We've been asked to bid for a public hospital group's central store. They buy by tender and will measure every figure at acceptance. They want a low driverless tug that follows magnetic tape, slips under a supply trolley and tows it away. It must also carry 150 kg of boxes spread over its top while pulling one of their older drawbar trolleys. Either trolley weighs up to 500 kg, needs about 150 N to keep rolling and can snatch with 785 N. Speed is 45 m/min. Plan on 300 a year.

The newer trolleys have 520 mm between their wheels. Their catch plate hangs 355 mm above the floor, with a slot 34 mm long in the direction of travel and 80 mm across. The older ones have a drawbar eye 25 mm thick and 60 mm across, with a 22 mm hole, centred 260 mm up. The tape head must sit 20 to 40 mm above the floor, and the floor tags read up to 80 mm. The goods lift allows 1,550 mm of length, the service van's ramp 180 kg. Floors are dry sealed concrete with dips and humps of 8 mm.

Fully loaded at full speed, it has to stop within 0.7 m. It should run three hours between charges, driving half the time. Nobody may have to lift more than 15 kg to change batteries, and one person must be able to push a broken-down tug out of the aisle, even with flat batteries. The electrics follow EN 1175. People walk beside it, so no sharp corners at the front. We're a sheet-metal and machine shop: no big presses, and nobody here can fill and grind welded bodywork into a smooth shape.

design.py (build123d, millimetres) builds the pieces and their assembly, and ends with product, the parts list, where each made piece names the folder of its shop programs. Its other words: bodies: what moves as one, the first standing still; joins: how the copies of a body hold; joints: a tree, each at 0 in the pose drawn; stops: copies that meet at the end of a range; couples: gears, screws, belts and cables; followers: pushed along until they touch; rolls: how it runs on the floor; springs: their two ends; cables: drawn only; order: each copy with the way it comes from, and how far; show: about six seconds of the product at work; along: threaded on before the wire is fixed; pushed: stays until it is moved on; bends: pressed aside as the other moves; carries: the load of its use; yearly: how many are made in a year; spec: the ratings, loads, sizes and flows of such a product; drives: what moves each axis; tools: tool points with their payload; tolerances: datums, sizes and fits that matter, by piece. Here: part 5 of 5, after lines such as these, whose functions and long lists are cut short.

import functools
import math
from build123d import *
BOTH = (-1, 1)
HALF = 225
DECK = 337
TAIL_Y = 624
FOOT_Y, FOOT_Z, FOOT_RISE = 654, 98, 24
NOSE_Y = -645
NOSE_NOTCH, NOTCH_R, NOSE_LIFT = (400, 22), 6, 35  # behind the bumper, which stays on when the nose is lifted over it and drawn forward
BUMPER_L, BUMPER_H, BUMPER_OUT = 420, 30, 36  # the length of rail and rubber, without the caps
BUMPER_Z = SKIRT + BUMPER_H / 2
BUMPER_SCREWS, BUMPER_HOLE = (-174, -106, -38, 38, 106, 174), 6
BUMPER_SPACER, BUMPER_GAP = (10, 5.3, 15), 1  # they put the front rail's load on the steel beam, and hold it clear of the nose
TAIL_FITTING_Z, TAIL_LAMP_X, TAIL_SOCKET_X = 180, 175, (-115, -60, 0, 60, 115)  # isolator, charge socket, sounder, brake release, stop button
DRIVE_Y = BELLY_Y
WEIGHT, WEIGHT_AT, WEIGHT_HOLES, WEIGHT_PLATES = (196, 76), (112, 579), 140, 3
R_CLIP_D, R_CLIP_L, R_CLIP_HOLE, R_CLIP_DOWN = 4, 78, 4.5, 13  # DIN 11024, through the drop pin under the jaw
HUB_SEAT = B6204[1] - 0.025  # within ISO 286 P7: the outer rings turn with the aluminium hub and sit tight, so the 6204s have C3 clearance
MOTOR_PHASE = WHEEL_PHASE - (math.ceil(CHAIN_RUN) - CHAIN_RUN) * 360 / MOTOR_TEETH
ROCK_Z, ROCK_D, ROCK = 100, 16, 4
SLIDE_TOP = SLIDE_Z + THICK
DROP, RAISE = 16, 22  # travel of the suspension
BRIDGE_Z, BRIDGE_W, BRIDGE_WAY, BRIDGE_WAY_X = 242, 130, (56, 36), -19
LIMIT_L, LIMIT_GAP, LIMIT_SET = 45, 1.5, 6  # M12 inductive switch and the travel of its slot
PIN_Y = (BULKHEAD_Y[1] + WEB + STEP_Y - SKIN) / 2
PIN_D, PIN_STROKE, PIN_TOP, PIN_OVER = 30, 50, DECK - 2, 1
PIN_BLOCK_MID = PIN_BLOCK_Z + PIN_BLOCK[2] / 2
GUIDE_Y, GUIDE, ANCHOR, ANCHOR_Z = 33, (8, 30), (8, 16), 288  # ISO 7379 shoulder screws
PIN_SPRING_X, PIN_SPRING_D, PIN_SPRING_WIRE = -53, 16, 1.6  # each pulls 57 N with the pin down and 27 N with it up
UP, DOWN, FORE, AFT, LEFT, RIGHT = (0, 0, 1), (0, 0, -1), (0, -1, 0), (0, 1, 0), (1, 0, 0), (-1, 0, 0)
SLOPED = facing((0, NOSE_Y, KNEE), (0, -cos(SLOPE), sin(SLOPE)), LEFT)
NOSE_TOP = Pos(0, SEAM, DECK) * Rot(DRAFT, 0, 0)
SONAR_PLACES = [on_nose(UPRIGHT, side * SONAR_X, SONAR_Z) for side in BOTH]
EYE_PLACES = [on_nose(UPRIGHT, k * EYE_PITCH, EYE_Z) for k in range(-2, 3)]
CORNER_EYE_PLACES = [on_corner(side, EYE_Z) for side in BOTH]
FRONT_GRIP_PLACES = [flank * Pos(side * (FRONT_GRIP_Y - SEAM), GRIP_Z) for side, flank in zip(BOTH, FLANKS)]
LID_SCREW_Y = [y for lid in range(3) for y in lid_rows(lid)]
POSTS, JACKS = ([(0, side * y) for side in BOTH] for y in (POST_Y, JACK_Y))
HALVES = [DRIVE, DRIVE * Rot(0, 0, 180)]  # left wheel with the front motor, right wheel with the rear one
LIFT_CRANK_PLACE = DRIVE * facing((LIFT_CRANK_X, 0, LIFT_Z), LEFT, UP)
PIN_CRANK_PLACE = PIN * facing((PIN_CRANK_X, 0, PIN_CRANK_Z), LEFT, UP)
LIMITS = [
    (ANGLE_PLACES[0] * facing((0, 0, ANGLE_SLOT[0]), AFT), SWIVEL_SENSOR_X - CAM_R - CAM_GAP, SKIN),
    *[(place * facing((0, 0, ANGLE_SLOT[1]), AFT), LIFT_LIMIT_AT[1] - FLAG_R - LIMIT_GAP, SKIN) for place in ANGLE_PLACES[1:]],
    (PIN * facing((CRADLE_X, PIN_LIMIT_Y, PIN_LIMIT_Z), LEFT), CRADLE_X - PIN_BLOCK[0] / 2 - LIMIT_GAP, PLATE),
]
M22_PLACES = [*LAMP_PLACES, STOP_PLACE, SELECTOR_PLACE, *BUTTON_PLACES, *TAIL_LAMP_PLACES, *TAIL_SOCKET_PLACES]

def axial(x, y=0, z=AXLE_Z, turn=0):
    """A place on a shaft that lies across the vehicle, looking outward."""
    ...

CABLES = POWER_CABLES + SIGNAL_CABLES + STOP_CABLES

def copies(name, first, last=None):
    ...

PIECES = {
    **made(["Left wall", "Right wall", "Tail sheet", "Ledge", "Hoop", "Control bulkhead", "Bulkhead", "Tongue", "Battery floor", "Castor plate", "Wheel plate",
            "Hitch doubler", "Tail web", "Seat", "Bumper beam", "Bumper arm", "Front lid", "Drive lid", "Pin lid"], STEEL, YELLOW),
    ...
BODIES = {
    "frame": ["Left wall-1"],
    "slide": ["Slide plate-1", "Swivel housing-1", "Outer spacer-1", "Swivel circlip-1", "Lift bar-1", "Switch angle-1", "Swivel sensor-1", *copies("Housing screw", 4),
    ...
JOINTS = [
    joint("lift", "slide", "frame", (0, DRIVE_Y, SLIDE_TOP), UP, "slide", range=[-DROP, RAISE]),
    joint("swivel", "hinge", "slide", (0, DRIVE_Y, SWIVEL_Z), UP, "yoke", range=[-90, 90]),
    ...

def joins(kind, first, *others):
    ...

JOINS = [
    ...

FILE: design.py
    # Swivel bearings, bushes, dowels and standoffs are drawn at nominal size; the interference lies in their tolerances and the M7 or H7 seats
    *[join for n in (1, 2) for join in (
        *joins("glue", f"Bumper rubber-{n}", f"Bumper rail-{n}", f"Bumper switch-{n}", *copies("Bumper cap", 2 * n - 1, 2 * n)),
        *joins("glue", f"Bumper rail-{n}", f"Lead bush-{n}"),
        *joins("snap", f"Nose bracket-{n}", f"Peg grommet-{n}"),
        *joins("press", "Castor plate-1", f"Nose peg-{n}"),
        *joins("clamp", f"Sensor clamp-{n}", f"Crank switch-{n}"),
        *joins("press", f"Battery-{n}", f"Red pole cover-{n}", f"Black pole cover-{3 - n}"),
        *joins("overmould", f"Tread-{n}", f"Hub-{n}"),
        *joins("press", f"Hub-{n}", *copies("Wheel bearing outer", 2 * n - 1, 2 * n)),
        *joins("press", f"Sleeve-{n}", *copies("Post bush", 2 * n - 1, 2 * n)),
        *joins("press", f"Drive motor shaft-{n}", f"Motor key-{n}"))],
    *joins("press", "Lift motor shaft-1", "Lift key-1"), *joins("press", "Pin motor shaft-1", "Pin key-1"),
    *joins("press", "Wheel plate-1", "Plug bush-1"), *joins("press", "Safety relay-1", "Edge plug-1"), *joins("press", "Junction box-1", "Edge plug-2"),
    *joins("press", "Stop arm-1", "Cable bush-1"),
    *joins("press", "Spindle-1", "Cable grip-1", *copies("Arm dowel", 2)),
    *joins("press", "Axle block-1", *copies("Rock bush", 2)),
    *joins("press", "Swivel housing-1", *copies("Swivel bearing outer", 2)),
    *joins("press", "Electrical plate-1", *copies("Standoff", 4)),
]
SWITCHGEAR = ["Minus block-1", "Main breaker-1", "Contactor-1", "Drive breaker-1", *copies("Branch breaker", 3), "Field terminals-1", "Safety relay-1", "Radio-1"]
JOINS += joins("snap", "DIN rail-1", *SWITCHGEAR)


# ================================================================ order of assembly
def put(names, way=None, travel=40, **more):
    return {"put": [names] if isinstance(names, str) else names, **({"from": [round(v, 4) for v in way], "travel": travel} if way else {}), **more}


def group(name, steps, way=None, travel=40, **more):
    return [{"group": name, "steps": steps}, put("@" + name, way, travel, **more)]


def outward(place, sense=1):
    return tuple(Plane(place).z_dir * sense)


def fitting(parts, place, nut, path=None):
    return [put(parts, outward(place), 60), put(nut, path=path) if path else put(nut, outward(place, -1), 45)]


def limit_steps(n):
    (place, out, gauge), switch = LIMITS[n - 1], ["Swivel sensor-1", *copies("Limit switch", 3)][n - 1]
    off = [round(v, 1) for v in outward(place, LIMIT_L - out - gauge + 0.5)]
    return [put(f"Limit switch nut-{2 * n - 1}", UP, 30), put(switch, outward(place), 50), put(f"Limit switch nut-{2 * n}", path=[off, [0, 0, 40]])]


def crank_switch_steps(n, way):
    return [*group(f"crank switch {n}", [put(f"Sensor clamp-{n}"), put(f"Crank switch-{n}", UP, 50)], way, 60), put(copies("Sensor clamp screw", 2 * n - 1, 2 * n), RIGHT)]


def bearing_step(name, n, way):
    return put([f"{name} inner-{n}", f"{name} outer-{n}"], way, 60)


def wheel_steps(n, out, back):
    key_way, screw_way = (tuple(getattr(Plane(HALVES[n - 1] * axial(0, turn=MOTOR_PHASE)), axis)) for axis in ("x_dir", "y_dir"))
    return [
        put(f"Motor key-{n}", key_way, 10),
        put(f"Motor sprocket-{n}", out),
        put(f"Sprocket set screw-{n}", screw_way, 10),
        *group(f"wheel {n}", [
            put(f"Hub-{n}"), put(f"Tread-{n}", in_place="poured"),
            bearing_step("Wheel bearing", 2 * n - 1, out), bearing_step("Wheel bearing", 2 * n, out), put(f"Hub circlip-{n}", out, 15),
            put(f"Wheel sprocket-{n}", back), put(copies("Sprocket screw", 4 * n - 3, 4 * n), back)], out, 80),
        put(f"End washer-{n}", out), put(f"Axle screw-{n}", out),
        put(f"Chain-{n}", in_place="threaded"),  # closed by a connecting link, and drawn as one piece
        put(f"Chain guard-{n}", UP, 60), put(copies("Guard screw", 2 * n - 1, 2 * n), out),
    ]


def bumper_steps(n, end, out, back, nut_way, *spacers):
    """The edge slides in from the left, its lead last. The bumper goes on and comes off whole, with its lead and plug."""
    count = len(BUMPER_SCREWS)
    return [
        *group(f"bumper {n}", [
            put(f"Bumper rail-{n}"), put(copies(f"{end} bumper screw", count), out),
            *group(f"edge {n}", [put(f"Bumper rubber-{n}"), put(f"Bumper switch-{n}", LEFT, BUMPER_L)], LEFT, BUMPER_L + 10),
            put(f"Lead bush-{n}", LEFT), put(f"Bumper cap-{2 * n - 1}", LEFT), put(f"Bumper cap-{2 * n}", RIGHT), *spacers], out),
        put(copies("Bumper nut", count * (n - 1) + 1, count * n), path=[[12 * v for v in back], [(BUMPER_Z + 10) * v for v in nut_way]]),
    ]


FRAME_STEPS = [
    put("Right wall-1"), put("Ledge-1", LEFT), put("Bulkhead-1", LEFT), put("Bulkhead-2", LEFT), put("Control bulkhead-1", LEFT), put("Tail sheet-1", LEFT),
    *group("left side", [put("Left wall-1"), put("Ledge-2", RIGHT)], LEFT, 60),
    put("Battery floor-1", DOWN, 100), put("Castor plate-1", FORE, 120), put("Hoop-1", FORE, 80), put("Tongue-1", FORE),
    put("Hitch doubler-1", DOWN, 230), put(copies("Tail web", 2), DOWN, 230), put("Wheel plate-1", DOWN, 130),
    put("Seat-1", AFT), put("Seat-2", FORE), put("Seat-3", AFT), put("Seat-4", FORE),
    put(copies("Bumper arm", 2), DOWN), put("Bumper beam-1", FORE, 60),
]
DRIVE_STEPS = [
    put("Carrier base-1"), put("Carrier side-1", LEFT), put("Carrier side-2", RIGHT),
    *group("block", [put("Axle block-1"), put("Rock bush-1", AFT), put("Rock bush-2", FORE)], UP, 130),
    put(copies("Block screw", 4), DOWN), put("Axle-1", LEFT, 240), put(copies("Axle set screw", 2), FORE),
    *group("yoke", [put("Yoke plate-1"), put(copies("Yoke cheek", 2), DOWN), put("Spindle-1", UP), put(copies("Spindle screw", 4), DOWN), put("Cable grip-1", DOWN), put(copies("Arm dowel", 2), UP)], UP, 60),
    put("Rock pin-1", AFT, 100), put("Rock circlip-1", AFT, 6), put("Rock circlip-2", FORE, 6),
    *[step for n, out, back in ((1, LEFT, RIGHT), (2, RIGHT, LEFT)) for step in (put([f"Drive motor-{n}", f"Drive motor shaft-{n}"], back, 200), put(copies("Motor screw", 4 * n - 3, 4 * n), out))],
    *wheel_steps(1, LEFT, RIGHT), *wheel_steps(2, RIGHT, LEFT),
    put("Tape bracket-1", FORE), put(copies("Tape bracket washer", 2), LEFT), put(copies("Tape bracket screw", 2), LEFT),
    *group("slide", [
        put("Swivel housing-1"), bearing_step("Swivel bearing", 1, UP), put("Outer spacer-1", UP), put("Inner spacer-1", UP), bearing_step("Swivel bearing", 2, UP),
        put("Swivel circlip-1", UP, 15), put("Slide plate-1", DOWN), put(copies("Housing screw", 4), UP),
        *[put([f"Buffer core-{n}", f"Swivel buffer-{n}"], UP) for n in (1, 2)], put(copies("Buffer screw", 2), UP, 50),
        put(copies("Post", 2), UP), put(copies("Post washer", 2), DOWN), put(copies("Post foot screw", 2), DOWN),
        put("Switch angle-1", UP), put(copies("Angle screw", 2), UP), *limit_steps(1)], UP, 70),
    put("Inner spacer-2", UP), put("Stop arm-1", UP), put(copies("Arm screw", 4), UP), put("Cable bush-1", UP), put(copies("Suspension spring", 2), UP, 130),
    *group("bridge", [
        put("Bridge-1"), put("Lift motor plate-1", UP),
        *[step for n in (1, 2) for step in group(f"sleeve {n}", [put(f"Sleeve-{n}"), put(f"Post bush-{2 * n - 1}", DOWN, 50), put(f"Post bush-{2 * n}", UP, 50)], UP, 70)],
        put(copies("Sleeve screw", 8), UP), put(["Lift motor-1", "Lift motor shaft-1"], LEFT), put(copies("Lift motor screw", 4), RIGHT), put("Lift key-1", UP, 10),
        *group("lift crank", [put("Lift crank-1"), put(["Lift roller stud-1", "Lift roller-1"], RIGHT), put("Lift roller nut-1", LEFT)], RIGHT),
        put("Flag screw-1", outward(LIFT_CRANK_PLACE * Rot(-90, 0, 0)), 30),
        put(copies("Switch angle", 2, 3), UP), put(copies("Angle screw", 3, 6), UP), *limit_steps(2), *limit_steps(3)], UP, 120),
    put("Lift bar-1", UP), put(copies("Lift bar screw", 2), UP),
]
PIN_STEPS = [
    put("Pin cradle-1"), put(["Pin motor-1", "Pin motor shaft-1"], LEFT), put(copies("Pin motor screw", 4), RIGHT, 20),
    put("Pin key-1", UP, 10), *group("pin crank", [put("Pin crank-1"), put(["Pin roller stud-1", "Pin roller-1"], RIGHT), put("Pin roller nut-1", LEFT)], RIGHT, 20),
    put("Crank set screw-1", outward(PIN_CRANK_PLACE * Rot(-90, 0, 0)), 12),
    *limit_steps(4), *crank_switch_steps(2, RIGHT),
    put("Ball bush-1", UP, 130), put(copies("Ball bush screw", 4), UP),
    put("Pin block-1", DOWN), put("Tow pin-1", UP, 220), put("End washer-3", DOWN), put("Pin screw-1", DOWN), put(copies("Guide screw", 2), LEFT),
    *crank_switch_steps(1, DOWN),
    put(copies("Pin spring", 2), DOWN, 170), put(copies("Spring anchor", 2), RIGHT),  # the springs go in slack and are stretched onto their anchors
    *[put(f"Spring anchor-{n}", path=[[30, 0, 0], [0, side * 60, 0]]) for n, side in zip((3, 4), BOTH)], put(copies("Anchor nut", 2), RIGHT),
]
NOSE_STEPS = [
    put("Nose-1"), put(copies("Nose bracket", 2), AFT, 60), put(copies("Peg grommet", 2), DOWN, 15), put("Nose junction box-1", AFT),
    put(["Touch panel-1", "Touch glass-1"], outward(SLOPED), 50), put(copies("Clamp pad", 2), outward(SLOPED, -1), 15),
    put("Screen clamp-1", outward(SLOPED, -1)), put(copies("Clamp screw", 4), outward(SLOPED, -1), 15),
    *[step for n, parts in enumerate((["Lamp-1", "Lamp lens-1"], ["Lamp-2", "Lamp lens-2"], ["Stop button-1", "Stop mushroom-1"], ["Selector-1", "Selector knob-1"],
                                      ["Black button-1", "Black button cap-1"], ["Black button-2", "Black button cap-2"], ["Green button-1", "Green button cap-1"], ["Yellow button-1", "Yellow button cap-1"]))
      for step in fitting(parts, M22_PLACES[n], f"M22 nut-{n + 1}")],
    *[step for n, place in enumerate(SONAR_PLACES, 1) for step in fitting(f"Ultrasonic sensor-{n}", place, f"M30 nut-{n}")],
    *[step for n, place in enumerate((*EYE_PLACES, *CORNER_EYE_PLACES), 1) for step in fitting(f"Infrared sensor-{n}", place, f"M16 nut-{n}")],
    *[put(f"Finger grip-{n}", outward(place)) for n, place in enumerate(FRONT_GRIP_PLACES, 1)],
    put([*copies("Small legend plate", 3), *copies("Tall legend plate", 2)], outward(SLOPED)), put("Number plate-1", FORE),
]
ORDER = [
    *FRAME_STEPS,
    put(copies("Grommet", 12), FORE, 15), put("Finger grip-3", RIGHT), put("Finger grip-4", LEFT),
    put(copies("Cable clip", 2), LEFT), put("Cable clip-3", UP), put("Cable clip-4", FORE), put("Plug bush-1", UP, 15), put(copies("Nose peg", 2), UP),
    *[put([f"Castor head-{n}", f"Castor fork-{n}", f"Castor wheel-{n}"], DOWN, 130) for n in (1, 2)],
    *[put([f"Rear fork-{n}", f"Rear wheel-{n}"], DOWN, 130) for n in (1, 2)],
    put(copies("Castor bolt", 16), DOWN, 130),
    *[step for n, parts in enumerate((["Lamp-3", "Lamp lens-3"], ["Lamp-4", "Lamp lens-4"], ["Isolator-1", "Isolator knob-1"], ["Charge socket-1"], ["Sounder-1"],
                                      ["Release switch-1", "Release key-1"], ["Stop button-2", "Stop mushroom-2"]), 8)
      for step in fitting(parts, M22_PLACES[n], f"M22 nut-{n + 1}", [[0, PIN_Y - TAIL_Y, 0], [0, 0, -TAIL_FITTING_Z]])],
    put("Junction box-1", path=[[0, 0, 20], [-10, -60, 0], [0, 0, 200]]), put(copies("Junction screw", 2), UP),
    *group("drive unit", DRIVE_STEPS, UP, 340), put(copies("Bridge washer", 4), UP), put(copies("Bridge bolt", 4), UP),
    put("Tape sensor-1", DOWN, 60), put(copies("Tape sensor screw", 2), FORE),
    *group("pin unit", PIN_STEPS, UP, 270), put(copies("Cradle bolt", 4), UP),
    *group("hitch", [put("Hitch base-1"), put("Hitch jaw-1", UP)], UP, 110), put(copies("Hitch bolt", 4), UP), put("Drop pin-1", UP, 90), put("R-clip-1", RIGHT, R_CLIP_L),
    *group("electrical plate", [
        put("Electrical plate-1"), put(copies("Standoff", 4), AFT, 15), put(copies("Motor driver", 2), FORE), put(copies("Driver screw", 4), FORE),
        put("Controller board-1", FORE), put(copies("Board screw", 4), FORE)], path=[[0, -5, 0], [0, 0, 210]]),
    put(copies("Plate screw", 4), FORE),
    *group("switchgear", [put("DIN rail-1"), *[put(name, UP, 20) for name in SWITCHGEAR]], FORE, 100), put(copies("Rail screw", 2), UP),
    put("Tag reader-1", DOWN), put(copies("Reader screw", 2), DOWN),
    *bumper_steps(1, "Front", FORE, AFT, UP, put(copies("Bumper spacer", len(BUMPER_SCREWS)), AFT)), put("Edge plug-1", FORE, 60),
    *bumper_steps(2, "Rear", AFT, FORE, DOWN), put("Edge plug-2", path=[[-5, 0, 0], [0, 0, 30], [50, -15, 0], [0, 0, 200]]),
    *group("nose", NOSE_STEPS, path=[[0, 0, NOSE_LIFT], [0, -220, 0]]), put(copies("Nose screw", 3), outward(NOSE_TOP)),
    *[put(copies("Counterweight", 2 * k + 1, 2 * k + 2), DOWN, 110) for k in range(WEIGHT_PLATES)], put(copies("Weight bolt", 4), DOWN, 80),
    put(copies("Battery rod", 2), UP), put(copies("Rod nut", 2), DOWN),
    *group("tray", [put("Battery tray-1"), put("Tray handle-1", UP), put(copies("Handle screw", 2), DOWN)], UP, 260), put(copies("Battery", 2), UP, 260),
    *[put(names, path=[[0, 0, 20], [40, 0, 0], [0, 0, 70]]) for names in ("Battery strap-1", copies("Wave washer", 2), copies("Wing nut", 2))],
    put(copies("Battery lug", 3), UP), put("Battery fuse-1", UP), put(copies("Pole washer", 4), UP), put(copies("Pole screw", 4), UP),
    put([*copies("Red pole cover", 2), *copies("Black pole cover", 2)], UP),
    put("Front lid-1", UP), put("Drive lid-1", UP), *group("pin lid", [put("Pin lid-1"), put("Wiper ring-1", UP, 10)], UP), put(copies("Lid screw", 2 * len(LID_SCREW_Y)), UP),
]

product = {
    "name": "Latent towing AGV",
    "yearly": 300,
    "pieces": PIECES,
    "bodies": BODIES,
    "joins": JOINS,
    "joints": JOINTS,
    "stops": [
        {"joint": "lift", "at": -DROP, "between": ["Lift bar-1", "Sleeve-1"]},
        {"joint": "lift", "at": RAISE, "between": ["Slide plate-1", "Sleeve-1"]},
        {"joint": "swivel", "at": -90, "between": ["Stop arm-1", "Swivel buffer-1"]},
        {"joint": "swivel", "at": 90, "between": ["Stop arm-1", "Swivel buffer-2"]},
        *[{"joint": "rock", "at": side * ROCK, "between": ["Axle block-1", "Yoke plate-1"]} for side in BOTH],
        *[{"joint": "tow pin", "at": end, "between": ["Guide screw-1", "Pin cradle-1"]} for end in (-PIN_OVER, PIN_STROKE + PIN_OVER)],
    ],
    "couples": [{"follows": f"{side} motor", "drive": f"{side} wheel", "between": [f"Motor sprocket-{n}", f"Wheel sprocket-{n}"], "belt": f"Chain-{n}"} for n, side in ((1, "left"), (2, "right"))],
    "followers": [
        {"joint": "lift", "between": ["Lift bar-1", "Lift roller-1"], "pushed": True},  # springs and floor set this joint until the roller takes the bar up
        {"joint": "tow pin", "between": ["Pin block-1", "Pin roller-1"], "toward": 1},
    ],
    "tolerances": {"Hub": {"features": [{"at": [HUB_SEAT / 2, 0, 0], "size": "JS6"}]}},
    "bends": [["R-clip-1", "Drop pin-1"]],

    "springs": [
        *[{"copy": f"Suspension spring-{n}", "from": ["slide", [x, DRIVE_Y + y, SLIDE_TOP]], "to": ["frame", [x, DRIVE_Y + y, BRIDGE_Z]]} for n, (x, y) in enumerate(POSTS, 1)],
        *[{"copy": f"Pin spring-{n}", "from": ["tow pin", [PIN_SPRING_X, PIN_Y + side * GUIDE_Y, PIN_BLOCK_MID]], "to": ["frame", [PIN_SPRING_X, PIN_Y + side * GUIDE_Y, ANCHOR_Z]]} for n, side in enumerate(BOTH, 1)],
    ],
    "rolls": {"along": list(FORE), "wheels": [["left wheel", "Tread-1"], ["right wheel", "Tread-2"], ["right castor wheel", "Castor wheel-1"], ["left castor wheel", "Castor wheel-2"],
                                              ["right rear wheel", "Rear wheel-1"], ["left rear wheel", "Rear wheel-2"]]},
    "drives": [
        # 0.64 N m x 20 x 21 / 14 at 80 %; 95 rpm on the 150 mm wheel is 45 m/min. Together they pull 400 N, and up to 510 N before they slip.
        # With an empty deck the rear wheels hold that pull to 30 degrees of drawbar angle, and 200 N at the drawbar to 55 degrees; deck load only adds to their grip.
        # In curves, which the swivel sensor reports, the controller keeps to 15 m/min and 0.05 m/s2, and the drives have their full pull. The drawbar then carries
        # 150 + 25 N for a 500 kg trolley whatever lies on the deck, and with 150 kg there the wheels give 241 + 40 of their 400 N.
        *[{"joint": f"{side} wheel", "by": [f"Drive motor-{n}", f"Drive motor shaft-{n}"], "rated": 15, "peak": 25, "speed": 570, "brake": True} for n, side in ((1, "left"), (2, "right"))],
        # These two have no brake: their worms lock
        {"joint": "lift crank", "by": ["Lift motor-1", "Lift motor shaft-1"], "rated": 25, "peak": 40, "speed": 45, "brake": True},
        {"joint": "pin crank", "by": ["Pin motor-1", "Pin motor shaft-1"], "rated": 10, "peak": 18, "speed": 120, "brake": True},
    ],
    "tools": [{"on": "Drive lid-1", "at": [0, DRIVE_Y, DECK], "payload_kg": 150}],
    "carries": [{"on": ["Front lid-1", "Drive lid-1", "Pin lid-1"], "newtons": 1500}],
    "cables": CABLES,
    "order": ORDER,
    "show": [
        {"move": {"roll": 400}, "seconds": 1.2},
        {"move": {"pin crank": 180}, "seconds": 1.5},
        {"light": True, "move": {"roll": 1100}, "seconds": 1.5},
        {"move": {"swivel": 60}, "seconds": 0.7},  # the swivel has no motor: the wheels turn it by running against each other
        {"move": {"swivel": 0}, "seconds": 0.7},
        {"move": {"pin crank": 360, "lift crank": 180}, "seconds": 1.5},
        {"move": {"swivel": -45, "rock": ROCK}, "seconds": 0.7},
    ],
    "spec": {
        "grams": 135000,  # too low: the pieces add up to about 154 kg
        "size": [2 * HALF, FOOT_Y - NOSE_Y + BUMPER_GAP + 2 * BUMPER_OUT, DECK],
        "volts": 24,
        # the snatch of a trolley, which the pins must bear; it is more than the drive pulls
        "loads": [{"on": "Tow pin-1", "newtons": 785, "way": list(AFT)}, {"on": "Drop pin-1", "newtons": 785, "way": list(AFT)}],
    },
}
